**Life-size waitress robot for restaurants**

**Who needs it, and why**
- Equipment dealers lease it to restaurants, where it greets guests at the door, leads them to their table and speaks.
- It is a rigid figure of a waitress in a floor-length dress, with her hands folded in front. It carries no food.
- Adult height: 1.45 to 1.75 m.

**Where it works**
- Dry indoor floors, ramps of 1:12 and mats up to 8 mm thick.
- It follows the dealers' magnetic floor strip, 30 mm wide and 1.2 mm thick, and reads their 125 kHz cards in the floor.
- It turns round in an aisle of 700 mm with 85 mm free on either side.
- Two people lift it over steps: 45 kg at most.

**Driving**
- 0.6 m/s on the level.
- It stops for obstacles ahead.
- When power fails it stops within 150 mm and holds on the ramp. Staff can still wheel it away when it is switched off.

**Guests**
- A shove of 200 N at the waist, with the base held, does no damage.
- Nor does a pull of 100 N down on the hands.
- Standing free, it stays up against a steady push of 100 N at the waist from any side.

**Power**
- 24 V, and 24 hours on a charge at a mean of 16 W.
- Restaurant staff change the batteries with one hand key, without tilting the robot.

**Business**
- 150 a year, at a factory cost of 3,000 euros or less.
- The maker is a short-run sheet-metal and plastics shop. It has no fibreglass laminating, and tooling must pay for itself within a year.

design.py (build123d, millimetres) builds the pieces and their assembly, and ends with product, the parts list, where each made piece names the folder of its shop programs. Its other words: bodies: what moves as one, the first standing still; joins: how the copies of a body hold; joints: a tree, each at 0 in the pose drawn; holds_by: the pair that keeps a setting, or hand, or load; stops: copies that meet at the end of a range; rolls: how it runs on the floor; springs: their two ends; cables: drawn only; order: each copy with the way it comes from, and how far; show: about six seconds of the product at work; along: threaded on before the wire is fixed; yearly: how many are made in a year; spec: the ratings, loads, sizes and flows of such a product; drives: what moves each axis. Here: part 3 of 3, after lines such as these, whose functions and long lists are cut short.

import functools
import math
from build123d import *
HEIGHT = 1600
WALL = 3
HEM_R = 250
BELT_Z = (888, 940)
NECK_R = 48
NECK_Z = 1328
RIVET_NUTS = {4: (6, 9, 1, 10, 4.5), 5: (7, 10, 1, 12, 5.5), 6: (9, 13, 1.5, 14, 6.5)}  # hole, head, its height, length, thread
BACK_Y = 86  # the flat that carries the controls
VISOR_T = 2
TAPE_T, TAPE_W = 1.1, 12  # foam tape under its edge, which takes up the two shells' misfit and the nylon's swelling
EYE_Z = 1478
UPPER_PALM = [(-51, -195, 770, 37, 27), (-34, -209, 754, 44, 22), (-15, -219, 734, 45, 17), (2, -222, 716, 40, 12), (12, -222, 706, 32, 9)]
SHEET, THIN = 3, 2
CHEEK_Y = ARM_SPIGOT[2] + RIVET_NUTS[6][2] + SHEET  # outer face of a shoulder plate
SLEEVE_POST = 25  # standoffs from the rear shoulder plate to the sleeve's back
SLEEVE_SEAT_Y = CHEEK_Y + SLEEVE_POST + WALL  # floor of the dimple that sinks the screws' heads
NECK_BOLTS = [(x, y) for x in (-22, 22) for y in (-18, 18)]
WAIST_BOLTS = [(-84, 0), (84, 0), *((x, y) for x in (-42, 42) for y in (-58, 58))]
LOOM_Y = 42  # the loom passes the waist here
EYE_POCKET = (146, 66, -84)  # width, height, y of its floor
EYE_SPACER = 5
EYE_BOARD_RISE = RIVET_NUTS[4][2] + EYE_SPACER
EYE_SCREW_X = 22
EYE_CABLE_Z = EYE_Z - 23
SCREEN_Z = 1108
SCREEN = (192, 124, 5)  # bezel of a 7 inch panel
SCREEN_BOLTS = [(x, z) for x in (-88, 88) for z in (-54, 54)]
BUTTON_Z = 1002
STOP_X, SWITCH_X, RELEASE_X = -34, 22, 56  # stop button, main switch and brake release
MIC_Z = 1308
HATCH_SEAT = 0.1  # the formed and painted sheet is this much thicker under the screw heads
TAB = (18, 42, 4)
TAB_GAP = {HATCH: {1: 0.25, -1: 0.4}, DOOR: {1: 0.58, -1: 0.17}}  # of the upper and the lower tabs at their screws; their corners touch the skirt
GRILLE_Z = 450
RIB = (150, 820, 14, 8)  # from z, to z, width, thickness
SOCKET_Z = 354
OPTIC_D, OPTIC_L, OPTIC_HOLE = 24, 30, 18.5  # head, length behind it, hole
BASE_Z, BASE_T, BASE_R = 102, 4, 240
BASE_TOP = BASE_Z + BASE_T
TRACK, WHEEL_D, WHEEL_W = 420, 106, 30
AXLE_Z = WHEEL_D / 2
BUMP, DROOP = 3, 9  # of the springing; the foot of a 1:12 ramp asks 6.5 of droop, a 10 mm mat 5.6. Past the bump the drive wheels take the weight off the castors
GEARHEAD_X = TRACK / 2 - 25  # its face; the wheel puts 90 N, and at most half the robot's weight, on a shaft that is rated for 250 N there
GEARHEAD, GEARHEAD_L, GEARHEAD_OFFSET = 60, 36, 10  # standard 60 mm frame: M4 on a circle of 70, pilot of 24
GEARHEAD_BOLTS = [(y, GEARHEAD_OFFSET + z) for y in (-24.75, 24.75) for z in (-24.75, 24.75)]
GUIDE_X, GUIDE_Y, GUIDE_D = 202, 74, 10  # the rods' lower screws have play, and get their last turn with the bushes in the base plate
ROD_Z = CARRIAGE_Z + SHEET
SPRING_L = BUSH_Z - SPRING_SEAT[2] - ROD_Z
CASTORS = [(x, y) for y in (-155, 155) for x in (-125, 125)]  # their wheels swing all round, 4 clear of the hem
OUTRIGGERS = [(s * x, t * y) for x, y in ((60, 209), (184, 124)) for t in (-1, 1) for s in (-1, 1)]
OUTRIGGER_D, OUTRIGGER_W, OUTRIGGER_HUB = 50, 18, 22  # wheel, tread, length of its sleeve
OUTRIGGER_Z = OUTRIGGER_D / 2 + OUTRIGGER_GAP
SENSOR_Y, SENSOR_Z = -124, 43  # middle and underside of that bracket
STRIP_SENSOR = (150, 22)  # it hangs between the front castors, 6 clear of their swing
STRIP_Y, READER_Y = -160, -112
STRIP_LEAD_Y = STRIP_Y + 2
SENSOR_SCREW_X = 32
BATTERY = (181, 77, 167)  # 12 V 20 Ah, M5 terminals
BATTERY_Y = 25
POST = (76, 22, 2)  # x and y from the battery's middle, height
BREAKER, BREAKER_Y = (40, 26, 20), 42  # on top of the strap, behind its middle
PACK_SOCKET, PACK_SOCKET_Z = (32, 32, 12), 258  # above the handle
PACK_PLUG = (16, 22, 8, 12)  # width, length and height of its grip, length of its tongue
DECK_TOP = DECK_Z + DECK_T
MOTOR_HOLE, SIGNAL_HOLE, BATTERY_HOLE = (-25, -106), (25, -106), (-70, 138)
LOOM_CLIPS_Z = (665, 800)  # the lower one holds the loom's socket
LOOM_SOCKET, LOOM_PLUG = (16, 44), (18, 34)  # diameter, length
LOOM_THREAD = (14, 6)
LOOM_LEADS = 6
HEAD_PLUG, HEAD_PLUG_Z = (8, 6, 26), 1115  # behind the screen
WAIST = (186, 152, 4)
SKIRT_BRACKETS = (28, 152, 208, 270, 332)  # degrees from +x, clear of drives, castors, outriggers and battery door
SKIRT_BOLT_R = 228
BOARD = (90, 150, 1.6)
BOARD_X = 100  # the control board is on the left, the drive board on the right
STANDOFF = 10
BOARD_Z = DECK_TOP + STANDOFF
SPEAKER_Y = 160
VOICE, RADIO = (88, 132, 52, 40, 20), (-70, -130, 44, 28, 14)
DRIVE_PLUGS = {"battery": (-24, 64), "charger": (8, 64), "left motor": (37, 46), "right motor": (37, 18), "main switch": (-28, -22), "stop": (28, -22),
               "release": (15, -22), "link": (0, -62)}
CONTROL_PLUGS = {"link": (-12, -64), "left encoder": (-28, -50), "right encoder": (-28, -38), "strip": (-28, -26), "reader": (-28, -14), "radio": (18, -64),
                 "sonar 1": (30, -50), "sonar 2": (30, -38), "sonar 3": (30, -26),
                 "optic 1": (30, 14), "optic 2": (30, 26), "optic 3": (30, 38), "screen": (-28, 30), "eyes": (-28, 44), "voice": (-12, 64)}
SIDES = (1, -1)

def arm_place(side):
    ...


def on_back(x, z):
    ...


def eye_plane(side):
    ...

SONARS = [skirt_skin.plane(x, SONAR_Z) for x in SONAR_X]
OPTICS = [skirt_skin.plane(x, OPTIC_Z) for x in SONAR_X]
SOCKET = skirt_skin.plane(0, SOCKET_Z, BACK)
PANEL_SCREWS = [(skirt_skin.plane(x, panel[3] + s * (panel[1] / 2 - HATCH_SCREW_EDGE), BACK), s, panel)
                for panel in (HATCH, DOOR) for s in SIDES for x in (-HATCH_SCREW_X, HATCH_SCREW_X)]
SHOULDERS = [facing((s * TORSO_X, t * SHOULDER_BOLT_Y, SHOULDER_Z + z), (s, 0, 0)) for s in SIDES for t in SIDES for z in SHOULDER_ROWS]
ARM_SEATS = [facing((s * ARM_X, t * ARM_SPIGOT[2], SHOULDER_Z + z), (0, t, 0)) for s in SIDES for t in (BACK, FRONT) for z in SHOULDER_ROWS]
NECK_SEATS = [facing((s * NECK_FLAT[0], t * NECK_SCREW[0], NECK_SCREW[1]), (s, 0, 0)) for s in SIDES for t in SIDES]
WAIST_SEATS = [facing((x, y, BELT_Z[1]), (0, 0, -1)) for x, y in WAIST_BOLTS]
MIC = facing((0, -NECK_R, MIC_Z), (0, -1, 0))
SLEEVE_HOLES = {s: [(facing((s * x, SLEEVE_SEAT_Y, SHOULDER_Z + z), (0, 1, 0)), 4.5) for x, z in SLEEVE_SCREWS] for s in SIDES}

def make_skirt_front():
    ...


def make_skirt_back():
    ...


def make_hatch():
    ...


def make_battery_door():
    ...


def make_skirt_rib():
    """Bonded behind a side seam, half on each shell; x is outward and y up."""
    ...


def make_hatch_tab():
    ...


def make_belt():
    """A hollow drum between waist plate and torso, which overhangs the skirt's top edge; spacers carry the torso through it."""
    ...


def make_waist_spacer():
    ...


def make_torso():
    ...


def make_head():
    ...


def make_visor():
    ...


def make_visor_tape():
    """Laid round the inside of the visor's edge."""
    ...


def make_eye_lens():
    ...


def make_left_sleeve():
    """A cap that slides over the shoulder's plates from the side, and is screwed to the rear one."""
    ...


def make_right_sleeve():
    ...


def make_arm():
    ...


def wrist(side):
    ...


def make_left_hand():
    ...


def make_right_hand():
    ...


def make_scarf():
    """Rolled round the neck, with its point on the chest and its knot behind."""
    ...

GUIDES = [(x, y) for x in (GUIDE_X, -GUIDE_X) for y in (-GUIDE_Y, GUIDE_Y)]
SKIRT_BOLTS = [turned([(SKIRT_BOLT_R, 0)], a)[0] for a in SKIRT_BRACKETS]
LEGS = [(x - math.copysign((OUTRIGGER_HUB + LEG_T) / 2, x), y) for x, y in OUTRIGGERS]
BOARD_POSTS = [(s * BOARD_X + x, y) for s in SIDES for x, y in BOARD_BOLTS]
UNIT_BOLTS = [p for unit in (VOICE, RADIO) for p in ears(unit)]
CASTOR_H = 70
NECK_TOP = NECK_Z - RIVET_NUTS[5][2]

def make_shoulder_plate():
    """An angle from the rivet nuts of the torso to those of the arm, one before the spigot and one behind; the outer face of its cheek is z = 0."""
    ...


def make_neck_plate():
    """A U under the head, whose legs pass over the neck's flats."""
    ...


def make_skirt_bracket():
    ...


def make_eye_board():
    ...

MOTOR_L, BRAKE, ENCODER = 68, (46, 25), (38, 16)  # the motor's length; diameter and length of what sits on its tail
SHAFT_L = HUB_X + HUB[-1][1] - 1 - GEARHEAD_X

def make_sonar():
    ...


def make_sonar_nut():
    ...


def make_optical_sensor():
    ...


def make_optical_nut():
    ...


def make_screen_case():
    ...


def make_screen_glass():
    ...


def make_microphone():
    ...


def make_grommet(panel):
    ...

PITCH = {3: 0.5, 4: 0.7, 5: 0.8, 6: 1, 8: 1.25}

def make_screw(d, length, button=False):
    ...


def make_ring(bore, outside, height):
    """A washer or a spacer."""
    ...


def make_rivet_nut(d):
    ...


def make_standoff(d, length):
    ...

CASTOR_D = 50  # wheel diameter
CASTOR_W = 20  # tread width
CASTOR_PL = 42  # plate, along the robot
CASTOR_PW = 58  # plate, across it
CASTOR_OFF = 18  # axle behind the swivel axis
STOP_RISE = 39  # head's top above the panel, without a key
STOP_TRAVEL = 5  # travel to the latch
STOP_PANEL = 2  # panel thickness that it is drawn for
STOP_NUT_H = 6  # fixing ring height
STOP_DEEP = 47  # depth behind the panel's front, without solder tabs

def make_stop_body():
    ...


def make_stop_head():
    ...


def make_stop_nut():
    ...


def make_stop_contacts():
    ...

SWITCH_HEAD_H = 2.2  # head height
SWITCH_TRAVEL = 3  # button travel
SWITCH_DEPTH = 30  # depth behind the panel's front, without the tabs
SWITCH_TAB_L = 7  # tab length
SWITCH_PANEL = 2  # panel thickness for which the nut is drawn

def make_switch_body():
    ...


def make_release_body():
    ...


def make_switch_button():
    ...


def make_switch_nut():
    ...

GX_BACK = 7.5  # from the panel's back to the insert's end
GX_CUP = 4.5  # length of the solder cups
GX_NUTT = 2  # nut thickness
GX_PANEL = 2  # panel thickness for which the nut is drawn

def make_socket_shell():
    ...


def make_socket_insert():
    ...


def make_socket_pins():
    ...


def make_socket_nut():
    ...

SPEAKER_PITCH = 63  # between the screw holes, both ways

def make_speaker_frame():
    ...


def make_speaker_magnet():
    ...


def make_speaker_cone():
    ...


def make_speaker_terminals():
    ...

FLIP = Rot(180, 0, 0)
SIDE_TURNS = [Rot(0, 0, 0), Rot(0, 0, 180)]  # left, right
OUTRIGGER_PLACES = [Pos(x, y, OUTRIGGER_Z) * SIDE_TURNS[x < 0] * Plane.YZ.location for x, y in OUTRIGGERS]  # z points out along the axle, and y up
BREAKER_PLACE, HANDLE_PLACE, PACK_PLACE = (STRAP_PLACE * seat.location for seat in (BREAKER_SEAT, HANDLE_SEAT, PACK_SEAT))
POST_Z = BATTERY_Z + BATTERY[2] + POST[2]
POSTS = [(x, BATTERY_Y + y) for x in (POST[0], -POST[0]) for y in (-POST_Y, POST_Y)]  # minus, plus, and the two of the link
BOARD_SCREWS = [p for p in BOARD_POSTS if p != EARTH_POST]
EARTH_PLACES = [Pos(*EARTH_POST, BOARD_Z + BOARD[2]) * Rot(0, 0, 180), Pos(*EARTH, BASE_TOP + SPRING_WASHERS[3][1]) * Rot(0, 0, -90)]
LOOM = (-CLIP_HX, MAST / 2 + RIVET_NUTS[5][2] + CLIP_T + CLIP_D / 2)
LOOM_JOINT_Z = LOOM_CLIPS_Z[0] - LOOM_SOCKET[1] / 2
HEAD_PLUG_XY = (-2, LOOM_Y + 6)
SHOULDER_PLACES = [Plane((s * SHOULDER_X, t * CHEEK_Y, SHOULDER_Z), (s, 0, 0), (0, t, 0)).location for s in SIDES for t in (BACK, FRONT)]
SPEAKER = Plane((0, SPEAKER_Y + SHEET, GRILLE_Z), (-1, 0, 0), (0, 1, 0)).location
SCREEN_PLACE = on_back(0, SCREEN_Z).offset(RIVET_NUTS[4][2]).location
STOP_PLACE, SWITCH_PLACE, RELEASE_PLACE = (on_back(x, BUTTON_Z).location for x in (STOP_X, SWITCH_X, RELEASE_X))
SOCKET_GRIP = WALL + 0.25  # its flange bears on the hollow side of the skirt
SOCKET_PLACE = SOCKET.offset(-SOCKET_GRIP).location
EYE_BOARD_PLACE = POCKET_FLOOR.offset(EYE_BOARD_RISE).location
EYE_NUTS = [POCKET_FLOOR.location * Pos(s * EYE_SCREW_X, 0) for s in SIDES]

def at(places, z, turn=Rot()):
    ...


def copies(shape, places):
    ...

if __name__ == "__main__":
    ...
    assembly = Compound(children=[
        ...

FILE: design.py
        SPEAKER * make_speaker_frame(),  # Speaker frame-1
        SPEAKER * make_speaker_magnet(),  # Speaker magnet-1
        SPEAKER * make_speaker_cone(),  # Speaker cone-1
        SPEAKER * make_speaker_terminals(),  # Speaker terminals-1
        *copies(make_screw(3, 5, True), [SPEAKER * p * Pos(0, 0, 0.8) for p in GridLocations(SPEAKER_PITCH, SPEAKER_PITCH, 2, 2)]),  # Speaker screw
        Pos() * make_skirt_front(),  # Skirt front-1
        Pos() * make_skirt_back(),  # Skirt back-1
        *copies(make_skirt_rib(), [turn * Plane.XZ.offset(-RIB[3] / 2).location for turn in SIDE_TURNS]),  # Skirt rib
        *copies(make_skirt_bracket(), [Rot(0, 0, a) * Pos(SKIRT_BOLT_R, 0, BASE_TOP) for a in SKIRT_BRACKETS]),  # Skirt bracket
        *copies(make_ring(5.3, 15, 1), at(SKIRT_BOLTS, BASE_Z, FLIP)),  # Skirt washer
        *copies(make_screw(5, 10), at(SKIRT_BOLTS, BASE_Z - 1, FLIP)),  # Skirt screw
        *copies(make_sonar(), [p.location for p in SONARS]),  # Sonar
        *copies(make_sonar_nut(), [p.offset(-WALL - 0.4).location for p in SONARS]),  # Sonar nut
        *copies(make_optical_sensor(), [p.location for p in OPTICS]),  # Optical sensor
        *copies(make_optical_nut(), [p.offset(-WALL - 0.4).location for p in OPTICS]),  # Optical nut
        SOCKET_PLACE * make_socket_shell(),  # Socket shell-1
        SOCKET_PLACE * make_socket_insert(),  # Socket insert-1
        SOCKET_PLACE * make_socket_pins(),  # Socket pins-1
        SOCKET_PLACE * Pos(0, 0, SOCKET_GRIP - GX_PANEL) * make_socket_nut(),  # Socket nut-1
        *copies(make_hatch_tab(), [p.offset(-WALL - TAB_GAP[panel][s] - TAB[2]).location * Rot(0, 0, 90 - 90 * s) for p, s, panel in PANEL_SCREWS]),  # Hatch tab
        Pos() * make_hatch(),  # Hatch-1
        Pos() * make_battery_door(),  # Battery door-1
        *copies(make_screw(4, 8, True), [p.offset(HATCH_SEAT).location for p, *_ in PANEL_SCREWS]),  # Hatch screw
        Pos() * make_belt(),  # Belt-1
        *copies(make_waist_spacer(), at(WAIST_BOLTS, BELT_Z[0])),  # Waist spacer
        Pos() * make_torso(),  # Torso-1
        Pos(0, LOOM_Y, BELT_Z[1]) * make_grommet(WALL),  # Torso grommet-1
        *copies(make_rivet_nut(6), [p.location for p in SHOULDERS + WAIST_SEATS]),  # Torso rivet nut
        *copies(make_screw(6, 70), at(WAIST_BOLTS, BELT_Z[0] - WAIST[2], FLIP)),  # Waist screw
        Pos() * make_left_sleeve(),  # Left sleeve-1
        Pos() * make_right_sleeve(),  # Right sleeve-1
        *copies(make_standoff(4, SLEEVE_POST), [p.offset(CHEEK_Y - SLEEVE_SEAT_Y).location for s in SIDES for p, _ in SLEEVE_HOLES[s]]),  # Sleeve standoff
        *copies(make_screw(4, 8, True), [p.location for s in SIDES for p, _ in SLEEVE_HOLES[s]]),  # Sleeve screw
        *copies(make_shoulder_plate(), SHOULDER_PLACES),  # Shoulder plate
        *copies(make_screw(6, 20, True), [p.offset(RIVET_NUTS[6][2] + SHEET).location for p in SHOULDERS]),  # Shoulder screw
        *copies(make_rivet_nut(6), [p.location for p in ARM_SEATS]),  # Arm rivet nut
        *copies(make_screw(6, 20, True), [p.offset(RIVET_NUTS[6][2] + SHEET).location for p in ARM_SEATS]),  # Arm screw
        *copies(make_arm(), [arm_place(s) for s in SIDES]),  # Arm
        wrist(1).location * make_left_hand(),  # Left hand-1
        wrist(-1).location * make_right_hand(),  # Right hand-1
        Pos() * make_head(),  # Head-1
        *copies(make_rivet_nut(5), at(NECK_BOLTS, NECK_Z, FLIP)),  # Head rivet nut
        Pos(0, 0, NECK_TOP) * FLIP * make_neck_plate(),  # Neck plate-1
        *copies(make_screw(5, 16, True), at(NECK_BOLTS, NECK_TOP - SHEET, FLIP)),  # Head screw
        *copies(make_rivet_nut(5), [p.location for p in NECK_SEATS]),  # Neck rivet nut
        *copies(make_screw(5, 16, True), [p.offset(RIVET_NUTS[5][2] + SHEET).location for p in NECK_SEATS]),  # Neck screw
        *copies(make_rivet_nut(4), EYE_NUTS),  # Eye rivet nut
        *copies(make_ring(4.3, 8, EYE_SPACER), [p * Pos(0, 0, RIVET_NUTS[4][2]) for p in EYE_NUTS]),  # Eye board spacer
        EYE_BOARD_PLACE * make_eye_board(),  # Eye board-1
        *copies(make_screw(4, 20, True), [EYE_BOARD_PLACE * Pos(s * EYE_SCREW_X, 0, BOARD[2]) for s in SIDES]),  # Eye board screw
        Pos() * make_visor(),  # Visor-1
        Pos() * make_visor_tape(),  # Visor tape-1
        *copies(make_eye_lens(), [eye_plane(s).offset(-VISOR_T - 0.9).location for s in SIDES]),  # Eye lens
        MIC.location * make_microphone(),  # Microphone-1
        *copies(make_rivet_nut(4), [on_back(x, SCREEN_Z + z).location for x, z in SCREEN_BOLTS]),  # Screen rivet nut
        SCREEN_PLACE * make_screen_case(),  # Screen case-1
        SCREEN_PLACE * make_screen_glass(),  # Screen glass-1
        *copies(make_screw(4, 16, True), [SCREEN_PLACE * Pos(x, z, SCREEN[2]) for x, z in SCREEN_BOLTS]),  # Screen screw
        STOP_PLACE * make_stop_body(),  # Stop body-1
        STOP_PLACE * make_stop_head(),  # Stop head-1
        STOP_PLACE * Pos(0, 0, STOP_PANEL - WALL) * make_stop_nut(),  # Stop nut-1
        STOP_PLACE * make_stop_contacts(),  # Stop contacts-1
        SWITCH_PLACE * make_switch_body(),  # Switch body-1
        SWITCH_PLACE * make_switch_button(),  # Switch button-1
        SWITCH_PLACE * Pos(0, 0, SWITCH_PANEL - WALL) * make_switch_nut(),  # Switch nut-1
        RELEASE_PLACE * make_release_body(),  # Release body-1
        RELEASE_PLACE * make_switch_button(),  # Release button-1
        RELEASE_PLACE * Pos(0, 0, SWITCH_PANEL - WALL) * make_switch_nut(),  # Release nut-1
        Pos() * make_scarf(),  # Scarf-1
    ])


# ---------------------------------------------------------------- cables
def cable(d, colour, *corners, start="body"):
    """A cable along straight runs through the corners, bent at a little over three diameters."""
    points = [Vector(p) for p in corners]
    ways = [(b - a).normalized() for a, b in zip(points, points[1:])]
    through = [(points[0], ways[0])]
    for point, a, b in zip(points[1:], ways, ways[1:]):
        lead = max(3.4 * d * math.tan(math.radians(a.get_angle(b)) / 2), 3)
        through += [(point - a * lead, a), (point + b * lead, b)]
    through.append((points[-1], ways[-1]))
    return {"d": d, "finish": f"{colour} plastic",
            "through": [[start if k == 0 else "body", [round(v, 1) for v in p], [round(v, 3) for v in way]] for k, (p, way) in enumerate(through)]}

def plug(name, rise=0):
    """The mouth of a board's socket, or a place that far above it; the link has a socket on each board."""
    x, y = CONTROL_PLUGS[name] if name in CONTROL_PLUGS else DRIVE_PLUGS[name.removeprefix("drive ")]
    return (x + (BOARD_X if name in CONTROL_PLUGS else -BOARD_X), y, BOARD_Z + BOARD[2] + 7 + rise)


def over(place, name, rise):
    """From above a place across to a socket, and down into it."""
    return [(*place[:2], plug(name, rise)[2]), plug(name, rise), plug(name)]


def lane(hole, k, count=4, r=5.2):
    return (hole[0] + r * math.cos(a := 2 * math.pi * (k + 0.5) / count), hole[1] + r * math.sin(a))


def in_clip(k):
    return lane(LOOM, k, LOOM_LEADS, 5.3)


def loom(k, d, colour, below, *onward):
    """The two parts of the loom's k-th lead: along `below` to the loom's plug, and from its socket up the mast and through the waist to the height onward[0]."""
    clipped, spot = in_clip(k), lane((0, LOOM_Y), k, LOOM_LEADS, 5.8)
    return [cable(d, colour, *below, (*clipped, LOOM_JOINT_Z - LOOM_PLUG[1])),
            cable(d, colour, (*clipped, LOOM_JOINT_Z + LOOM_SOCKET[1]), (*clipped, LOOM_CLIPS_Z[1] + 25), (*spot, BELT_Z[0] - 30), (*spot, onward[0]), *onward[1:])]


def up_the_mast(k, d, colour, name, rise, *onward):
    return loom(k, d, colour, over(in_clip(k), name, rise)[::-1], *onward)


def on(place, *points):
    return [(place * Pos(p)).position for p in points]


MOTOR_Z, MOTOR_END = AXLE_Z + GEARHEAD_OFFSET, GEARHEAD_X - GEARHEAD_L - MOTOR_L
MOTOR_LEAD_X, TAIL_X = MOTOR_END + 12, MOTOR_END - BRAKE[1] - ENCODER[1] / 2
B0, B1 = (lane(BATTERY_HOLE, k, 2, 4) for k in range(2))
M0, M1 = (lane(MOTOR_HOLE, k, 2, 4) for k in range(2))
S0, S1, S2, S3 = (lane(SIGNAL_HOLE, k) for k in range(4))
LEAD_Z, LEAD = POST_Z + 2, 11.5  # a lead's height, and its start from the post
LINK_ENDS = [on(BREAKER_PLACE, (x, BREAKER[1] / 2 + 18, BREAKER[2] / 2), (x, BREAKER[1] / 2, BREAKER[2] / 2)) for x in (-10, 10)]
PACK_PLUS, PACK_MINUS = (on(PACK_PLACE, (x, -reach, PACK_SOCKET[2] / 2), (x, -PACK_SOCKET[1] / 2, PACK_SOCKET[2] / 2)) for x, reach in ((-4, 40), (4, 96)))
PLUG_PLUS, PLUG_MINUS = (on(PACK_PLACE, *((x - up, y, PACK_SOCKET[2] / 2) for up, y in ((0, PACK_SOCKET[1] / 2 + PACK_PLUG[1]), (0, 80 + x), (24, 80 + x)))) for x in (-4, 4))
CABLES = [
    # the battery drawer: plus and minus end in its socket, and the breaker lies in the link between the batteries
    cable(3.6, "red", (POST[0], POSTS[1][1] + LEAD, LEAD_Z), (POST[0], POSTS[1][1] + 40, LEAD_Z), *PACK_PLUS),
    cable(3.6, "black", (POST[0], POSTS[0][1] + LEAD, LEAD_Z), (POST[0], BATTERY_Y - 20, LEAD_Z), (96, BATTERY_Y + 10, LEAD_Z), (96, BATTERY_Y + 40, PACK_MINUS[0].Z), *PACK_MINUS),
    cable(3.6, "red", (-POST[0], POSTS[2][1] + LEAD, LEAD_Z), (-POST[0], BATTERY_Y, LEAD_Z), *LINK_ENDS[0]),
    cable(3.6, "black", (LEAD - POST[0], POSTS[3][1], LEAD_Z), (26 - POST[0], POSTS[3][1], LEAD_Z), *LINK_ENDS[1]),
    # from the drawer's plug, with slack to draw it
    cable(3.6, "red", *PLUG_PLUS, (*B1, 304), *over(B1, "battery", 26)),
    cable(3.6, "black", *PLUG_MINUS, (*B0, 304), *over(B0, "battery", 38)),
    # motors with their brakes, encoders and floor sensors, in front of the drawer; the level runs follow the springing
    cable(6, "black", (MOTOR_LEAD_X, 1 - GEARHEAD / 2, MOTOR_Z), (MOTOR_LEAD_X, -52, MOTOR_Z), (M1[0], -52, MOTOR_Z - 7), (*M1, MOTOR_Z - 7), (*M1, 388), (-40, -50, 392),
          (-44, 10, 392), plug("left motor", 44), plug("left motor"), start="left carriage"),
    cable(6, "black", (-MOTOR_LEAD_X, 1 - GEARHEAD / 2, MOTOR_Z), (-MOTOR_LEAD_X, -58, MOTOR_Z), (M0[0], -58, MOTOR_Z + 7), (*M0, MOTOR_Z + 7), *over(M0, "right motor", 26),
          start="right carriage"),
    cable(4, "grey", (TAIL_X, -ENCODER[0] / 2, MOTOR_Z), (TAIL_X, -40, MOTOR_Z), (S0[0], -58, MOTOR_Z + 9), (*S0, MOTOR_Z + 9), *over(S0, "left encoder", 24), start="left carriage"),
    cable(4, "grey", (-TAIL_X, -ENCODER[0] / 2, MOTOR_Z), (-TAIL_X, -40, MOTOR_Z), (S1[0], -40, MOTOR_Z + 9), (*S1, MOTOR_Z + 9), *over(S1, "right encoder", 32), start="right carriage"),
    cable(4, "grey", (0, STRIP_LEAD_Y, SENSOR_Z), (0, STRIP_LEAD_Y, 82), (*S2, 82), *over(S2, "strip", 40)),
    cable(4, "grey", (0, READER_Y, SENSOR_Z), (0, READER_Y, 68), (*S3, 68), *over(S3, "reader", 48)),
    # the skirt's sensors and socket
    *(cable(3.5, "black", p.offset(-24).origin, (p.offset(-42).origin), (x, -184, 285), *over((x, -184), f"sonar {3 - k}", 52 - 12 * k))
      for k, (p, x) in enumerate(zip(SONARS, (-10, 20, 90)))),
    *(cable(3.5, "black", p.offset(-OPTIC_L).origin, p.offset(-OPTIC_L - 18).origin, (x, y, 300), *over((x, y), f"optic {3 - k}", 106 - 10 * k))
      for k, (p, x, y) in enumerate(zip(OPTICS, (-25, 5, 106), (-184, -184, -176)))),
    cable(5, "black", SOCKET.offset(-WALL - GX_BACK - GX_CUP).origin, (0, 198, SOCKET_Z - 7), (-58, 180, 376), (-58, 150, 399), *over((-58, 105), "charger", 55)),
    # on the deck
    cable(2.8, "green", *on(EARTH_PLACES[0], (9, 0, 1.7), (50, 0, 1.7)), *on(EARTH_PLACES[1], (45, 0, 60), (45, 0, 1.7), (9, 0, 1.7))),
    cable(6, "grey", plug("drive link"), *over(plug("drive link"), "link", 62)),
    cable(3.5, "grey", (RADIO[0] + 10, RADIO[1], DECK_TOP + RADIO[4]), *over((RADIO[0] + 10, RADIO[1]), "radio", 74)),
    cable(4, "grey", (VOICE[0] + 12, VOICE[1], DECK_TOP + VOICE[4]), *over((VOICE[0] + 12, VOICE[1]), "voice", 26)),
    cable(3, "red", (VOICE[0] - 14, VOICE[1], DECK_TOP + VOICE[4]), (VOICE[0] - 14, VOICE[1], 392), (0, SPEAKER_Y + SHEET - 21, 392), (0, SPEAKER_Y + SHEET - 21, GRILLE_Z - 32)),
    # the loom to the torso and the head, which parts behind the hatch; the head's lead parts again behind the screen
    *loom(5, 3, "black", [(VOICE[0], VOICE[1] - 8, DECK_TOP + VOICE[4]), (VOICE[0], VOICE[1] - 8, 420), (10, 30, 420), (*in_clip(5), 450)],
          1170, (0, -16, 1260), (0, -16, MIC_Z), (0, 8 - NECK_R, MIC_Z)),
    *up_the_mast(4, 3.5, "black", "release", 100, 962, (20, 20, 975), (RELEASE_X, 20, BUTTON_Z), (RELEASE_X, BACK_Y - SWITCH_DEPTH - SWITCH_TAB_L, BUTTON_Z)),
    *up_the_mast(3, 4, "black", "stop", 84, 962, (-8, 12, 975), (STOP_X, 8, BUTTON_Z - 14), (STOP_X, BACK_Y - STOP_DEEP, BUTTON_Z - 14)),
    *up_the_mast(2, 4, "black", "main switch", 72, 990, (-10, 20, 1012), (SWITCH_X, 14, BUTTON_Z), (SWITCH_X, BACK_Y - SWITCH_DEPTH - SWITCH_TAB_L, BUTTON_Z)),
    *up_the_mast(1, 3, "black", "eyes", 44, 1060, (*HEAD_PLUG_XY, HEAD_PLUG_Z - 20), (*HEAD_PLUG_XY, HEAD_PLUG_Z)),
    cable(3, "black", (*HEAD_PLUG_XY, HEAD_PLUG_Z + HEAD_PLUG[2]), (*HEAD_PLUG_XY, 1170), (-4, 2, 1250), (-4, 2, EYE_CABLE_Z - 50), (0, -30, EYE_CABLE_Z),
          (0, -116, EYE_CABLE_Z), (0, -116, EYE_Z + 2), (0, EYE_POCKET[2] - EYE_BOARD_RISE - BOARD[2] - 7, EYE_Z + 2)),
    *up_the_mast(0, 4.5, "grey", "screen", 56, SCREEN_Z - 30, (5, BACK_Y - 21, SCREEN_Z - 30)),
]


# ---------------------------------------------------------------- the product
def named(piece, first, last=None):
    """Copies 1 to first, or first to last."""
    return [f"{piece}-{k}" for k in (range(first, last + 1) if last else range(1, first + 1))]


def share(piece, k, count):
    """The k-th set of count copies."""
    return named(piece, (k - 1) * count + 1, k * count)


def made(name, material, finish, **more):
    return {name: {"folder": name.lower().replace(" ", "_"), "material": material, "finish": finish, **more}}


def unit(sold_as, *parts, **more):
    """The parts of a bought unit: (name, material, finish, grams, threads...)."""
    return {name: {"bought": sold_as, "material": material, "finish": finish, "grams": grams, **more, **({"threads": threads} if threads else {})}
            for name, material, finish, grams, *threads in parts}


def thread(d, place, z0, z1, male=False, pitch=None):
    return {"male": male, "d": d, "pitch": pitch or PITCH[d], "from": [*place, z0], "to": [*place, z1]}


def rivet_nut(name, d, grams):
    length, threaded = RIVET_NUTS[d][3:]
    return unit(f"blind rivet nut M{d}, flat head, sheet 0.5-3, steel", (name, "zinc steel", "zinc steel", grams, thread(d, (0, 0), threaded - length, -length)))


def put(names, way=None, travel=40, **more):
    return {"put": [names] if isinstance(names, str) else names, **({"from": list(way), "travel": travel} if way else {}), **more}


def through_window(name, place, way, lift):
    """Out of its seat, across the inside of the torso, and out where the screen goes."""
    clear = Vector(place) + Vector(way) * lift
    return put(name, path=[list(Vector(way) * lift), [-clear.X, -clear.Y, SCREEN_Z - clear.Z], [0, 160, 0]])


ABOVE, BELOW, AHEAD, BEHIND = (0, 0, 1), (0, 0, -1), (0, -1, 0), (0, 1, 0)
DRIVES = [(1, "left", 1), (2, "right", -1)]
WHITE, BLUE, FRAME = "#f2f2f4 gloss paint", "#1c6cc4 gloss paint", "dark grey paint"  # the frame's is a powder coat
STEEL, ZINC = "mild steel S235", "zinc steel"
CASTOR_UNIT = f"swivel castor, top plate {CASTOR_PW} x {CASTOR_PL}, {CASTOR_D} x {CASTOR_W} rubber, offset {CASTOR_OFF}, 40 kg"


def drive_steps(k, side, s):
    """Motor, wheel and springing are one unit, which four screws from below hold."""
    out, back = (s, 0, 0), (-s, 0, 0)
    return [{"group": f"{side} drive", "steps": [
                put(f"Carriage-{k}"), put([f"Gear motor-{k}", f"Gear motor shaft-{k}"], back, 60), put(share("Motor screw", k, 4), out),
                put(f"Key-{k}", (0, s, 0), 30), put(f"Hub-{k}", out, 60), put(f"Hub washer-{k}", out), put(f"Hub screw-{k}", out),
                put([f"Wheel rim-{k}", f"Tyre-{k}"], out, 60), put(share("Wheel screw", k, 4), out), put(share("Guide rod", k, 2), ABOVE), put(share("Rod screw", k, 2), BELOW),
                *(put(share(piece, k, 2), ABOVE, 160) for piece in ("Spring", "Spring seat", "Guide bush", "Stop washer")), put(share("Rod screw", k + 2, 2), ABOVE)]},
            put(f"@{side} drive", BELOW, 180), put(share("Bush screw", k, 4), path=[[0, 0, -20], [s * 60, 0, 0]])]


def arm_steps(k, side, s):
    """The screws get their last turn when both arms are on, with a shim between the hands."""
    return [{"group": f"{side} arm", "steps": [
                put(f"Arm-{k}"), put(f"{side.title()} hand-1", wrist(s).z_dir),
                *(put(names, way) for j, way in ((2 * k - 1, BEHIND), (2 * k, AHEAD))
                  for names in (share("Arm rivet nut", j, 2), f"Shoulder plate-{j}", share("Arm screw", j, 2)))]},
            put(f"@{side} arm", path=[[s * 2, 0, 0], [s * 20, -300, 0]]), put(share("Shoulder screw", k, 4), (s, 0, 0), 90)]


ORDER = [
    *({"group": f"castor bracket {k}", "steps": [put(f"Castor bracket-{k}"), put(share("Castor nut", k, 4), ABOVE)]} for k in range(1, 5)),
    put("Base plate-1"), put(named("Outrigger leg", len(LEGS)), BELOW), *(put(f"@castor bracket {k}", BELOW) for k in range(1, 5)),
    put(named("Base grommet", 2), ABOVE), put(named("Bump pad", 2), BELOW),
    *(put(names, p.z_axis.direction) for k, p in enumerate(OUTRIGGER_PLACES, 1) for names in ([f"Outrigger wheel-{k}", f"Outrigger sleeve-{k}"], f"Outrigger screw-{k}")),
    put(named("Pillar", 4), ABOVE), put(named("Pillar screw", 4), BELOW),
    *(step for drive in DRIVES for step in drive_steps(*drive)),
    *(put([f"Castor plate-{k}", f"Castor fork-{k}", f"Castor wheel-{k}"], BELOW) for k in range(1, 5)),
    *(put(named("Castor screw", 16)[k::2], path=[[0, 0, -12], [s * 4, 0, 0], [0, 0, -70]]) for k, s in enumerate((-1, 1))),
    {"group": "floor sensors", "steps": [put("Sensor bracket-1"), put(["Strip sensor-1", "Card reader-1"], BELOW), put(named("Sensor screw", 4), ABOVE, 80)]},
    put("@floor sensors", BELOW, 110), put(named("Sensor bracket screw", 4), BELOW, 110),
    put(named("Tray peg", 2), ABOVE), put(named("Peg screw", 2), ABOVE), put("Earth washer-1", ABOVE), put(["Earth terminal-2", "Earth sleeve-2"], ABOVE), put("Earth screw-2", ABOVE),
    {"group": "stub", "steps": [put("Mast foot-1"), put("Mast stub-1", ABOVE)]},
    {"group": "deck", "steps": [
        put("Deck-1"), put(named("Grommet", 3), ABOVE), put(named("Standoff", len(BOARD_POSTS)), ABOVE), put(["Control board-1", "Drive board-1"], ABOVE),
        put(named("Board screw", len(BOARD_SCREWS)), ABOVE), put(["Earth terminal-1", "Earth sleeve-1"], ABOVE), put("Earth screw-1", ABOVE),
        put(["Voice module-1", "Radio-1"], ABOVE), put(named("Unit screw", len(UNIT_BOLTS)), ABOVE), put("Speaker bracket-1", ABOVE), put(named("Speaker bracket screw", 2), ABOVE),
        put([f"Speaker {part}-1" for part in ("frame", "magnet", "cone", "terminals")], BEHIND, 60), put(named("Speaker screw", 4), BEHIND),
        put("@stub", ABOVE, 200), put(named("Mast screw", 4), BELOW)]},
    put("@deck", ABOVE), put(named("Pillar screw", 5, 8), ABOVE),
    {"group": "skirt", "steps": [
        put("Skirt front-1"), *(put(f"Sonar-{k}", p.z_dir) for k, p in enumerate(SONARS, 1)), *(put(f"Sonar nut-{k}", -p.z_dir) for k, p in enumerate(SONARS, 1)),
        *(put(f"Optical sensor-{k}", p.z_dir) for k, p in enumerate(OPTICS, 1)), *(put(f"Optical nut-{k}", -p.z_dir) for k, p in enumerate(OPTICS, 1)),
        put(named("Skirt rib", 2), BEHIND), put("Skirt back-1", BEHIND, 60),
        *(put(f"Hatch tab-{k}", path=[list(p.z_dir * -15), [0, 0, -s * 60], [0, 160, 0]]) for k, (p, s, _) in enumerate(PANEL_SCREWS, 1)),
        put([f"Socket {part}-1" for part in ("shell", "insert", "pins")], path=[list(SOCKET.z_dir * -30), [0, 0, -360]]), put("Socket nut-1", SOCKET.z_dir),
        put(named("Skirt bracket", len(SKIRT_BOLTS)), BELOW, 140)]},  # glued in a jig that sets them from the skirt's top edge
    put("@skirt", ABOVE, 900), *(put(named(piece, len(SKIRT_BOLTS)), BELOW, 120) for piece in ("Skirt washer", "Skirt screw")),
    {"group": "face", "steps": [put("Visor-1"), *(put(f"Eye lens-{k}", -eye_plane(s).z_dir) for k, _, s in DRIVES), put("Visor tape-1", BEHIND, 90)]},
    {"group": "head", "steps": [put("Head-1"), put(named("Head rivet nut", 4), BELOW), put(named("Eye rivet nut", 2), AHEAD, 60), put(named("Eye board spacer", 2), AHEAD, 60),
                                put("Eye board-1", AHEAD, 60), put(named("Eye board screw", 2), AHEAD, 60), put("@face", AHEAD, 90),
                                put("Neck plate-1", BELOW), put(named("Head screw", 4), BELOW)]},
    {"group": "torso", "steps": [
        put("Torso-1"), put("Torso grommet-1", BELOW), put(named("Torso rivet nut", 9, 14), BELOW), put(named("Screen rivet nut", 4), BEHIND), put("Microphone-1", AHEAD),
        *(put(share("Torso rivet nut", k, 4) + share("Neck rivet nut", k, 2), (s, 0, 0)) for k, _, s in DRIVES),
        put(["Stop body-1", "Stop head-1"], BEHIND), through_window("Stop nut-1", STOP_PLACE.position, AHEAD, 25), through_window("Stop contacts-1", STOP_PLACE.position, AHEAD, 25),
        put(["Switch body-1", "Switch button-1"], BEHIND, 50), through_window("Switch nut-1", SWITCH_PLACE.position, AHEAD, 45),
        put(["Release body-1", "Release button-1"], BEHIND, 50), through_window("Release nut-1", RELEASE_PLACE.position, AHEAD, 45)]},
    {"group": "figure", "steps": [
        put("Mast-1"), put("Waist plate-1", ABOVE), put("Base grommet-3", ABOVE), *(put(named(piece, 2), BEHIND) for piece in ("Mast rivet nut", "Loom clip")),
        put("Belt-1", ABOVE), put(named("Waist spacer", 6), ABOVE, 70), put("@torso", ABOVE), put(named("Waist screw", 6), BELOW, 90),
        put("Loom socket-1", BELOW, 60), put(named("Clip screw", 2), BEHIND), *(step for drive in DRIVES for step in arm_steps(*drive)),
        put(named("Sleeve standoff", 4), BEHIND, 60), *(put(f"{side.title()} sleeve-1", (s, 0, 0), 90) for _, side, s in DRIVES), put(named("Sleeve screw", 4), BEHIND, 60),
        put("@head", ABOVE), *(put(share("Neck screw", k, 2), (s, 0, 0)) for k, _, s in DRIVES), put("Head plug-1", BEHIND, 80),
        put(["Screen case-1", "Screen glass-1"], BEHIND), put(named("Screen screw", 4), BEHIND)]},
    put("@figure", ABOVE, 600), put(named("Stub screw", 2), BEHIND, 220), put("Loom plug-1", path=[[0, 0, -12], [0, 220, 0]]),
    {"group": "strap", "steps": [put("Battery strap-1"), put("Strap pad-1", BELOW, 190)]},
    {"group": "battery drawer", "steps": [
        put("Battery tray-1"), put(named("Strap stud", 2), BELOW), put("Battery pad-1", ABOVE), put("Battery-1", ABOVE), put("Battery-2", ABOVE),
        put("@strap", ABOVE, 200), put(named("Strap nut", 2), ABOVE), put("Breaker-1", ABOVE), put(named("Breaker screw", 2), ABOVE),
        put(["Drawer handle-1", "Battery socket-1"], BEHIND), *(put(named(f"Battery socket {piece}", 2), BEHIND) for piece in ("washer", "spring washer")),
        put(named("Handle screw", 2) + named("Battery socket screw", 2), BEHIND),
        *(put([f"Ring terminal-{k}", f"Terminal sleeve-{k}"], ABOVE) for k in range(1, 5)), *(put(named(f"Terminal {piece}", 4), ABOVE) for piece in ("washer", "screw", "boot"))]},
    put("@battery drawer", BEHIND, 360), put(named("Tray screw", 2), path=[[0, 0, 40], [0, 160, 0]]), put("Battery plug-1", path=[[-20, 0, 0], [0, 160, 0]]),
    put(["Hatch-1", "Battery door-1"], BEHIND, 120), *(put(f"Hatch screw-{k}", p.z_dir) for k, (p, *_) in enumerate(PANEL_SCREWS, 1)),
    put("Scarf-1", in_place="tied"),
]

product = {
    "name": "Restaurant waitress robot",
    "yearly": 150,
    "pieces": {
        **made("Skirt front", "ABS", WHITE), **made("Skirt back", "ABS", WHITE), **made("Hatch", "ABS", WHITE), **made("Battery door", "ABS", WHITE),
        **made("Skirt rib", "ABS", "white plastic"),
        **made("Torso", "PA6", WHITE), **made("Head", "PA6", WHITE), **made("Arm", "PA6", WHITE), **made("Left sleeve", "PA6", BLUE), **made("Right sleeve", "PA6", BLUE),
        **made("Belt", "PA6", BLUE), **made("Left hand", "resin", WHITE), **made("Right hand", "resin", WHITE), **made("Waist spacer", "aluminium 6061-T6", "aluminium"),
        **made("Visor", "acrylic", "#08080a gloss plastic"), **made("Eye lens", "acrylic", "#ffffff plastic"),
        **made("Base plate", STEEL, FRAME), **made("Castor bracket", STEEL, FRAME), **made("Outrigger leg", STEEL, FRAME), **made("Deck", "aluminium 5052-H32", "aluminium"),
        **made("Mast foot", STEEL, FRAME), **made("Mast stub", STEEL, FRAME), **made("Mast", STEEL, FRAME), **made("Waist plate", STEEL, FRAME),
        **made("Carriage", STEEL, ZINC), **made("Battery tray", STEEL, ZINC), **made("Battery strap", STEEL, ZINC), **made("Skirt bracket", STEEL, ZINC),
        **made("Speaker bracket", STEEL, ZINC), **made("Hatch tab", STEEL, ZINC), **made("Shoulder plate", STEEL, ZINC), **made("Neck plate", STEEL, ZINC),
        **made("Sensor bracket", "aluminium 5052-H32", "aluminium"),
        **made("Pillar", "free-cutting steel 11SMnPb30", ZINC), **made("Tray peg", "free-cutting steel 11SMnPb30", ZINC), **made("Hub", "free-cutting steel 11SMnPb30", "blackened steel"),
        **made("Guide rod", "hardened shaft steel", "ground steel"), **made("Spring", "spring steel", "spring steel"),
        **made("Battery pad", "rubber EPDM", "black rubber"), **made("Bump pad", "rubber EPDM", "black rubber"), **made("Strap pad", "foam", "black foam"),
        **made("Drive board", "FR4", "green plastic"), **made("Control board", "FR4", "green plastic"), **made("Eye board", "FR4", "black plastic"),
        **unit("DC gear motor 24 V 25 W, 60 mm spur gearhead 20:1, 150 rpm, 1.5 N m, ball-bearing shaft for 250 N radial, with power-off brake 0.12 N m, 24 V 5 W, and Hall encoder",
               ("Gear motor", "steel", "black paint", 1350, *(thread(4, p, 0, -12) for p in GEARHEAD_BOLTS)),
               ("Gear motor shaft", "steel", "bright steel", 45, thread(4, (0, 0), SHAFT_L, SHAFT_L - 12))),
        **unit("drive wheel 106 x 30, soft rubber on aluminium, four holes on a circle of 35", ("Wheel rim", "aluminium", "aluminium", 110), ("Tyre", "rubber", "black rubber", 110)),
        **unit(CASTOR_UNIT, ("Castor plate", ZINC, ZINC, 68), ("Castor fork", ZINC, ZINC, 91), ("Castor wheel", "rubber", "grey", 33)),
        **unit(f"wheel {OUTRIGGER_D} x {OUTRIGGER_W}, polyurethane on nylon, two ball bearings, bore 6, hub {OUTRIGGER_HUB} long, 40 kg",
               ("Outrigger wheel", "polyurethane", "grey", 42), ("Outrigger sleeve", "steel", "bright steel", 8)),
        **unit("sealed lead-acid battery 12 V 20 Ah, 181 x 77 x 167, M5 terminals",
               ("Battery", "ABS", "black plastic", 6000, *(thread(5, (s * POST[0], POST[1]), BATTERY[2] + POST[2], BATTERY[2] - 10) for s in SIDES))),
        **unit(f"magnetic strip sensor {STRIP_SENSOR[0]} mm, 24 V, outputs 0 to 5 V",
               ("Strip sensor", "aluminium", "black plastic", 130, *(thread(4, (s * SENSOR_SCREW_X, 0), 0, -10) for s in SIDES))),
        **unit("RFID floor card reader 125 kHz, 5 V", ("Card reader", "ABS", "black plastic", 90, *(thread(4, (s * SENSOR_SCREW_X, 0), 0, -10) for s in SIDES))),
        **unit("ultrasonic range sensor M20, short blind zone, 0.03 to 3 m, 5 V", ("Sonar", "ABS", "black plastic", 14, thread(20, (0, 0), 0, -24, True, 1)),
               ("Sonar nut", "PA6", "black plastic", 1, thread(20, (0, 0), 0, -4, pitch=1))),
        **unit("optical distance sensor M18, infrared time of flight, 0.05 to 2 m, 5 V", ("Optical sensor", "ABS", "black plastic", 14, thread(18, (0, 0), 0, -OPTIC_L, True, 1)),
               ("Optical nut", "PA6", "black plastic", 1, thread(18, (0, 0), 0, -4, pitch=1))),
        **unit("voice module with MP3 player and 5 W amplifier, 24 V, TTL serial", ("Voice module", "ABS", "black plastic", 45)),
        **unit("remote control receiver 2.4 GHz, serial, 5 V", ("Radio", "ABS", "black plastic", 25)),
        **unit("thermal circuit breaker 10 A, 32 V DC, manual reset", ("Breaker", "bakelite", "black plastic", 35)),
        **unit("touch screen 7 inch in a bezel, 24 V 3 W, TTL serial", ("Screen case", "ABS", "black plastic", 260), ("Screen glass", "glass", "#14246a plastic", 40)),
        **unit("electret microphone in a rubber boot for a 10 mm hole", ("Microphone", "rubber", "black rubber", 1.5)),
        **unit("full-range loudspeaker 78 x 78 x 34, 8 ohm, 10 W", ("Speaker frame", ZINC, ZINC, 112), ("Speaker magnet", "hard ferrite", "black ferrite", 62),
               ("Speaker cone", "paper", "black paper", 3), ("Speaker terminals", "tinned brass on fibre board", "tin", 0.5)),
        **unit("emergency stop button 22 mm, 40 mm head, twist release, 1 NC", ("Stop body", "pa6", "black plastic", 14, thread(22, (0, 0), -13, -0.5, True, 1.5)),
               ("Stop head", "pa6", "red plastic", 14), ("Stop nut", "pa6", "grey plastic", 4, thread(22, (0, 0), -STOP_PANEL - STOP_NUT_H, -STOP_PANEL, pitch=1.5)),
               ("Stop contacts", "pa6", "grey plastic", 17)),
        **unit("panel push button 22 mm, latching, flush, 5 A, lit 24 V", ("Switch body", "stainless steel 304", "stainless steel", 29, thread(22, (0, 0), 0, -16, True, 1)),
               ("Switch button", "stainless steel 304", "stainless steel", 5), ("Switch nut", "nickel brass", "nickel", 5, thread(22, (0, 0), -SWITCH_PANEL, -SWITCH_PANEL - 3, pitch=1))),
        **unit("panel push button 22 mm, momentary, flush, 5 A", ("Release body", "stainless steel 304", "stainless steel", 29, thread(22, (0, 0), 0, -16, True, 1)),
               ("Release button", "stainless steel 304", "stainless steel", 5), ("Release nut", "nickel brass", "nickel", 5, thread(22, (0, 0), -SWITCH_PANEL, -SWITCH_PANEL - 3, pitch=1))),
        **unit("GX aviation connector, 16 mm panel socket, 3 pins, 125 V, 7 A", ("Socket shell", "zinc alloy, nickel plated", "nickel", 9.6, thread(16, (0, 0), 0, 11.5, True, 1)),
               ("Socket insert", "phenolic", "black plastic", 1.2), ("Socket pins", "brass, silver plated", "brass", 1.4),
               ("Socket nut", "brass, nickel plated", "nickel", 1.4, thread(16, (0, 0), GX_PANEL, GX_PANEL + GX_NUTT, pitch=1))),
        **unit(f"double-sided acrylic foam tape {TAPE_T} x {TAPE_W}, black", ("Visor tape", "foam", "black foam", 6)),
        **unit("satin neck scarf 500 x 500", ("Scarf", "fabric", "#1c1a66 fabric", 25)),
        **unit("crimp ring terminal M5, blue, 1.5-2.5 mm2", ("Ring terminal", "copper, tinned", "tin", 0.76), ("Terminal sleeve", "pvc", "blue plastic", 0.09)),
        **unit("crimp ring terminal M3, red, 0.5-1.5 mm2", ("Earth terminal", "copper, tinned", "tin", 0.42), ("Earth sleeve", "pvc", "red plastic", 0.08)),
        **unit("spring lock washer M3, DIN 127 B, 3.1 x 6.2 x 0.8", ("Earth washer", ZINC, ZINC, 0.11)),
        **unit("spring lock washer M3, DIN 127 B, 3.1 x 6.2 x 0.8, zinc steel", ("Battery socket spring washer", ZINC, ZINC, 0.11)),
        **unit("spring lock washer M5, DIN 127 B, 5.1 x 9.2 x 1.2", ("Terminal washer", ZINC, ZINC, 0.4)),
        **unit("nylon P-clip 16 mm, 12 wide, M5, black", ("Loom clip", "pa6", "black plastic", 1.6)),
        **unit("rubber grommet for a 25 mm hole, 25 x 18, 3 mm panel", ("Torso grommet", "rubber", "black rubber", 3), flexible=True),
        **unit("rubber grommet for a 25 mm hole, 25 x 18, 4 mm panel", ("Base grommet", "rubber", "black rubber", 3.5), flexible=True),
        **unit("rubber grommet for a 25 mm hole, 25 x 18, 6 mm panel", ("Grommet", "rubber", "black rubber", 4), flexible=True),
        **unit("male-female hexagon standoff M3 x 10 + 6, 5.5 across flats, brass", ("Standoff", "brass", "brass", 2.2, thread(3, (0, 0), -0.75, -6, True), thread(3, (0, 0), STANDOFF, 4))),
        **unit(f"male-female hexagon standoff M4 x {SLEEVE_POST} + 6, 7 across flats, steel",
               ("Sleeve standoff", ZINC, ZINC, 8.2, thread(4, (0, 0), -1.05, -6, True), thread(4, (0, 0), SLEEVE_POST, SLEEVE_POST - 6))),
        **unit("round spacer M4 x 5, bore 4.3, outside 8, nylon", ("Eye board spacer", "PA6", "black plastic", 0.2)),
        **unit("linear ball bush LMH10LUU 10 x 19 x 55, long, oval flange, sealed, 588 N", ("Guide bush", "bearing steel", "ground steel", 90)),
        **unit("knurled thumb screw M5 x 10, with collar, head 20 x 11.5", ("Tray screw", "stainless steel 303", "stainless steel", 15.4, thread(5, (0, 0), 0, -10, True))),
        **unit("bridge handle, 94 between holes, for M5 from the front", ("Drawer handle", "PA6-GF30", "black plastic", 28)),
        **unit("insulating boot for an M5 battery terminal", ("Terminal boot", "rubber", "black rubber", 1.5)),
        **unit("battery connector socket, 2 poles, 30 A, keyed, shrouded contacts", ("Battery socket", "PA6", "yellow plastic", 14)),
        **unit("battery connector plug, 2 poles, 30 A, keyed", ("Battery plug", "PA6", "yellow plastic", 7)),
        **unit("circular cable socket 16 mm, 19 poles, 3 A, keyed", ("Loom socket", "PA6", "black plastic", 14, thread(LOOM_THREAD[0], (0, 0), 0, -LOOM_THREAD[1], True, 0.75))),
        **unit("circular cable plug 16 mm, 19 poles, 3 A, keyed, with screw ring",
               ("Loom plug", "PA6", "black plastic", 14, thread(LOOM_THREAD[0], (0, 0), 0, -LOOM_THREAD[1] - 2, pitch=0.75))),
        **unit("latching wire-to-wire connector pair JST SM, 2 poles", ("Head plug", "PA6", "black plastic", 1)),
        **unit("parallel key DIN6885 A 3 x 3 x 16, steel C45", ("Key", "steel C45", "bright steel", 1.1)),
        **unit("large or penny washer M4, 16 x 1.2, zinc steel", ("Hub washer", ZINC, ZINC, 1.8)),
        **unit("large or penny washer ISO7093 M6, 18 x 1.6, zinc steel", ("Stop washer", ZINC, ZINC, 2.8)),
        **unit("large or penny washer ISO7093 M5, 15 x 1, zinc steel", ("Skirt washer", ZINC, ZINC, 1.2)),
        "Castor nut": {"bought": "CLINCH M6", "finish": "bright steel"},  # unplated, as it is in place when the bracket is welded
        **rivet_nut("Screen rivet nut", 4, 1.4), **rivet_nut("Eye rivet nut", 4, 1.4), **rivet_nut("Head rivet nut", 5, 2), **rivet_nut("Mast rivet nut", 5, 2),
        **rivet_nut("Neck rivet nut", 5, 2), **rivet_nut("Torso rivet nut", 6, 4.3), **rivet_nut("Arm rivet nut", 6, 4.3),
        **{name: {"bought": size, "finish": ZINC} for name, size in {
            "Outrigger screw": "ISO7380 M6x30", "Battery socket washer": "ISO7089 M3",
            "Castor screw": "ISO7380 M6x10", "Motor screw": "ISO4762 M4x12", "Bush screw": "ISO4762 M4x8", "Spring seat": "ISO7089 M10", "Stub screw": "ISO7380 M6x10",
            "Handle screw": "ISO4762 M5x10", "Battery socket screw": "ISO4762 M3x16", "Arm screw": "ISO7380 M6x20", "Sleeve screw": "ISO7380 M4x8", "Head screw": "ISO7380 M5x16",
            "Hub screw": "ISO4762 M4x12", "Wheel screw": "ISO4762 M5x10", "Rod screw": "ISO7380 M6x12", "Sensor bracket screw": "ISO7380 M4x6",
            "Sensor screw": "ISO7380 M4x10", "Terminal screw": "ISO4762 M5x10", "Pillar screw": "ISO4762 M8x16",
            "Peg screw": "ISO7380 M4x10", "Strap stud": "STUD M5x12", "Strap nut": "ISO7040 M5", "Breaker screw": "ISO7380 M3x5", "Earth screw": "ISO7380 M3x6",
            "Mast screw": "ISO4762 M6x12", "Clip screw": "ISO7380 M5x16", "Board screw": "ISO7380 M3x6", "Unit screw": "ISO7380 M3x8", "Speaker bracket screw": "ISO7380 M4x10",
            "Speaker screw": "ISO7380 M3x5", "Skirt screw": "ISO4762 M5x10", "Hatch screw": "ISO7380 M4x8", "Waist screw": "ISO4762 M6x70",
            "Shoulder screw": "ISO7380 M6x20", "Neck screw": "ISO7380 M5x16", "Eye board screw": "ISO7380 M4x20", "Screen screw": "ISO7380 M4x16"}.items()},
    },
    "bodies": {
        "body": [],
        **{f"{side} carriage": [*(f"{piece}-{k}" for piece in ("Carriage", "Gear motor")), *share("Motor screw", k, 4),
                                *share("Guide rod", k, 2), *share("Stop washer", k, 2), *share("Rod screw", k, 2), *share("Rod screw", k + 2, 2)] for k, side, _ in DRIVES},
        **{f"{side} wheel": [*(f"{piece}-{k}" for piece in ("Gear motor shaft", "Key", "Hub", "Hub washer", "Hub screw", "Wheel rim", "Tyre")),
                             *share("Wheel screw", k, 4)] for k, side, _ in DRIVES},
        **{f"castor {part} {k}": [f"Castor {part}-{k}"] for k in range(1, 5) for part in ("fork", "wheel")},
        **{f"outrigger {k}": [name] for k, name in enumerate(named("Outrigger wheel", len(OUTRIGGERS)), 1)},
        "stop button": ["Stop head-1"], "main switch": ["Switch button-1"], "brake release": ["Release button-1"],
    },
    "joins": [
        *([name, "Base plate-1", "weld"] for name in named("Castor bracket", 4) + named("Outrigger leg", len(LEGS))),  # MIG fillets
        *([nut, f"Castor bracket-{k}", "press"] for k in range(1, 5) for nut in share("Castor nut", k, 4)),
        *([stud, "Battery tray-1", "press"] for stud in named("Strap stud", 2)),  # these and the castors' nuts are clinched: the sheet flows into a groove
        ["Mast stub-1", "Mast foot-1", "weld"], ["Waist plate-1", "Mast-1", "weld"],
        *([f"Terminal boot-{k}", "Battery-1" if y > BATTERY_Y else "Battery-2", "press"] for k, (_, y) in enumerate(POSTS, 1)),
        ["Battery plug-1", "Battery socket-1", "press"], ["Loom socket-1", "Loom clip-1", "clamp"],
        ["Strap pad-1", "Battery strap-1", "glue"], ["Battery pad-1", "Battery tray-1", "glue"], *([pad, "Base plate-1", "glue"] for pad in named("Bump pad", 2)),  # self-adhesive sheet
        ["Skirt front-1", "Skirt back-1", "glue"], *([rib, shell, "glue"] for rib in named("Skirt rib", 2) for shell in ("Skirt front-1", "Skirt back-1")),
        *([f"Skirt bracket-{k}", "Skirt back-1" if a < 180 else "Skirt front-1", "glue"] for k, a in enumerate(SKIRT_BRACKETS, 1)),
        *([tab, "Skirt back-1", "glue"] for tab in named("Hatch tab", len(PANEL_SCREWS))),
        *([nut, f"Arm-{k}", "crimp"] for k in (1, 2) for nut in share("Arm rivet nut", k, 4)),
        *([nut, "Head-1", "crimp"] for nut in named("Head rivet nut", 4) + named("Eye rivet nut", 2)),
        *([nut, "Torso-1", "crimp"] for nut in named("Screen rivet nut", 4) + named("Neck rivet nut", 4) + named("Torso rivet nut", 14)),
        *([nut, "Mast-1", "crimp"] for nut in named("Mast rivet nut", 2)),
        ["Left hand-1", "Arm-1", "glue"], ["Right hand-1", "Arm-2", "glue"],  # epoxy on primed nylon, in shear along the spigot
        *(["Visor tape-1", shell, "glue"] for shell in ("Visor-1", "Head-1")),  # self-adhesive; a thread cuts it when the eye board is changed
        *([lens, "Visor-1", "glue"] for lens in named("Eye lens", 2)),
        ["Socket insert-1", "Socket shell-1", "crimp"], ["Microphone-1", "Torso-1", "press"],
        ["Scarf-1", "Torso-1", "tie"],
    ],

    "joints": [
        *({"name": f"{side} springing", "type": "slide", "on": "body", "moves": f"{side} carriage", "at": [s * GUIDE_X, 0, BASE_Z], "axis": [0, 0, 1],
           "range": [-DROOP, BUMP], "holds_by": "load"} for _, side, s in DRIVES),
        *({"name": f"{side} wheel", "type": "hinge", "on": f"{side} carriage", "moves": f"{side} wheel", "at": [s * TRACK / 2, 0, AXLE_Z], "axis": [1, 0, 0]} for _, side, s in DRIVES),
        *({"name": f"castor swivel {k}", "type": "hinge", "on": "body", "moves": f"castor fork {k}", "at": [x, y, CASTOR_H], "axis": [0, 0, 1]} for k, (x, y) in enumerate(CASTORS, 1)),
        *({"name": f"castor wheel {k}", "type": "hinge", "on": f"castor fork {k}", "moves": f"castor wheel {k}", "at": [x, y + CASTOR_OFF, CASTOR_D / 2], "axis": [1, 0, 0]}
          for k, (x, y) in enumerate(CASTORS, 1)),
        *({"name": f"outrigger {k}", "type": "hinge", "on": "body", "moves": f"outrigger {k}", "at": [x, y, OUTRIGGER_Z], "axis": [1, 0, 0]} for k, (x, y) in enumerate(OUTRIGGERS, 1)),
        {"name": "stop button", "type": "slide", "on": "body", "moves": "stop button", "at": [STOP_X, BACK_Y + STOP_RISE, BUTTON_Z], "axis": [0, -1, 0], "range": [0, STOP_TRAVEL]},
        *({"name": name, "type": "slide", "on": "body", "moves": name, "at": [x, BACK_Y + SWITCH_HEAD_H, BUTTON_Z], "axis": [0, -1, 0], "range": [0, SWITCH_TRAVEL]}
          for name, x in (("main switch", SWITCH_X), ("brake release", RELEASE_X))),
    ],
    "stops": [{"joint": f"{side} springing", "at": end, "between": pair} for k, side, _ in DRIVES
              for end, pair in ((BUMP, [f"Carriage-{k}", f"Bump pad-{k}"]), (-DROOP, [f"Stop washer-{2 * k}", f"Guide bush-{2 * k}"]))],
    "springs": [{"copy": f"Spring-{k}", "from": ["left carriage" if x > 0 else "right carriage", [x, y, ROD_Z]], "to": ["body", [x, y, ROD_Z + SPRING_L]]}
                for k, (x, y) in enumerate(GUIDES, 1)],
    "drives": [{"joint": f"{side} wheel", "by": [f"Gear motor-{k}", f"Gear motor shaft-{k}"], "rated": 1.5, "peak": 3, "speed": 900, "brake": True} for k, side, _ in DRIVES],
    "rolls": {"along": [0, -1, 0], "wheels": [*([f"{side} wheel", f"Tyre-{k}"] for k, side, _ in DRIVES), *([f"castor wheel {k}", f"Castor wheel-{k}"] for k in range(1, 5))]},
    # Rails
    #   battery 24 V, 10 A: two 12 V 20 Ah with the breaker in their link, so that it also opens a short from plus to the frame;
    #     1.5 mm2 through the drawer's socket to drive board J1 (XT60) and its fuse F1
    #   charger, 2.5 A: in at J2, through diode D3 and F2; the pins in the skirt are dead, and a reversed charger is blocked
    #   ground meets the chassis at the drive board's plated hole, from which a lead runs to a masked spot on the base plate
    #   logic 24 V, 0.6 A, and 0.4 A for the brakes: battery rail through F3, the main switch (J3) and Q2, which shuts everything off under 21.9 V
    #     until the batteries are back at 23.8 V; by the link to the control board, screen, voice module and strip sensor
    #   motor 24 V, 6.4 A peak: battery rail through relay K1. R8 charges the rail first; the controller reads it (RAIL), and enables K1 only
    #     if it fell after the last stop and is back within 1.5 V of the battery
    #   5 V, 1 A: converter U2 on the control board; controller, encoders, sonars, optical sensors, card reader, radio and eyes
    # Loads and inputs
    #   motors: a DRV8871 each, limited to 3.2 A (3 N m), at drive board J5 and J6; 4 x 0.75 mm2, of which two cores are the brake's
    #   brakes: 0.21 A each, lifted through the stop button and relay K2 only while the controller enables the drives. Their springs give 2.4 N m a wheel
    #   stop button (J4, normally closed): cuts the brakes' current, and opens K1 and K2
    #   brake release (J8, hold to run): lifts both brakes through K2's rest contact, from F3 ahead of main switch and cut-off, so also when the robot is off,
    #     stopped or run flat. The motors are then open, and it is wheeled by hand
    #   24 V leads have JST XH plugs and 5 V leads JST PH, each kind of unit with its own number of poles, 0.25 mm2:
    #     stop 2, brake release 3, main switch 4, strip sensor 5, screen 6, voice module 7, link 11; eyes 2, card reader 3, sonars 4, radio 5, encoders 6, optical sensors 7
    #   loudspeaker and microphone: voice module
    "cables": CABLES,
    "order": ORDER,
    # it drives only toward its sonars, and turns on the spot to go back
    "show": [{"light": True, "seconds": 0.5}, {"move": {"roll": 900}, "seconds": 2.2},
             {"move": {"left springing": BUMP, "right springing": BUMP}, "seconds": 0.3}, {"move": {"left springing": 0, "right springing": 0}, "seconds": 0.3},
             *({"move": {f"castor swivel {k}": math.copysign(turn, y) for k, (_, y) in enumerate(CASTORS, 1)}, "seconds": 0.7} for turn in (180, 360)),
             {"move": {"roll": 1500}, "seconds": 1.7}],
    "spec": {"size": [2 * HEM_R, None, HEIGHT], "grams": 40000, "volts": 24, "watts": 16, "run_hours": 24,
             # the frame bears the shove with its base held; standing free, the robot leans 1 to 3 degrees onto its outriggers, and goes over at 75 to 94 N there
             "loads": [{"on": "Waist plate-1", "newtons": 200, "way": [0, 1, 0], "at": [0, -WAIST[1] / 2, BELT_Z[0]]},  # a guest's shove
                       {"on": "Right hand-1", "newtons": 100, "way": [0, 0, -1], "at": list(UPPER_PALM[2][:3])}]},  # a pull on the hands
}
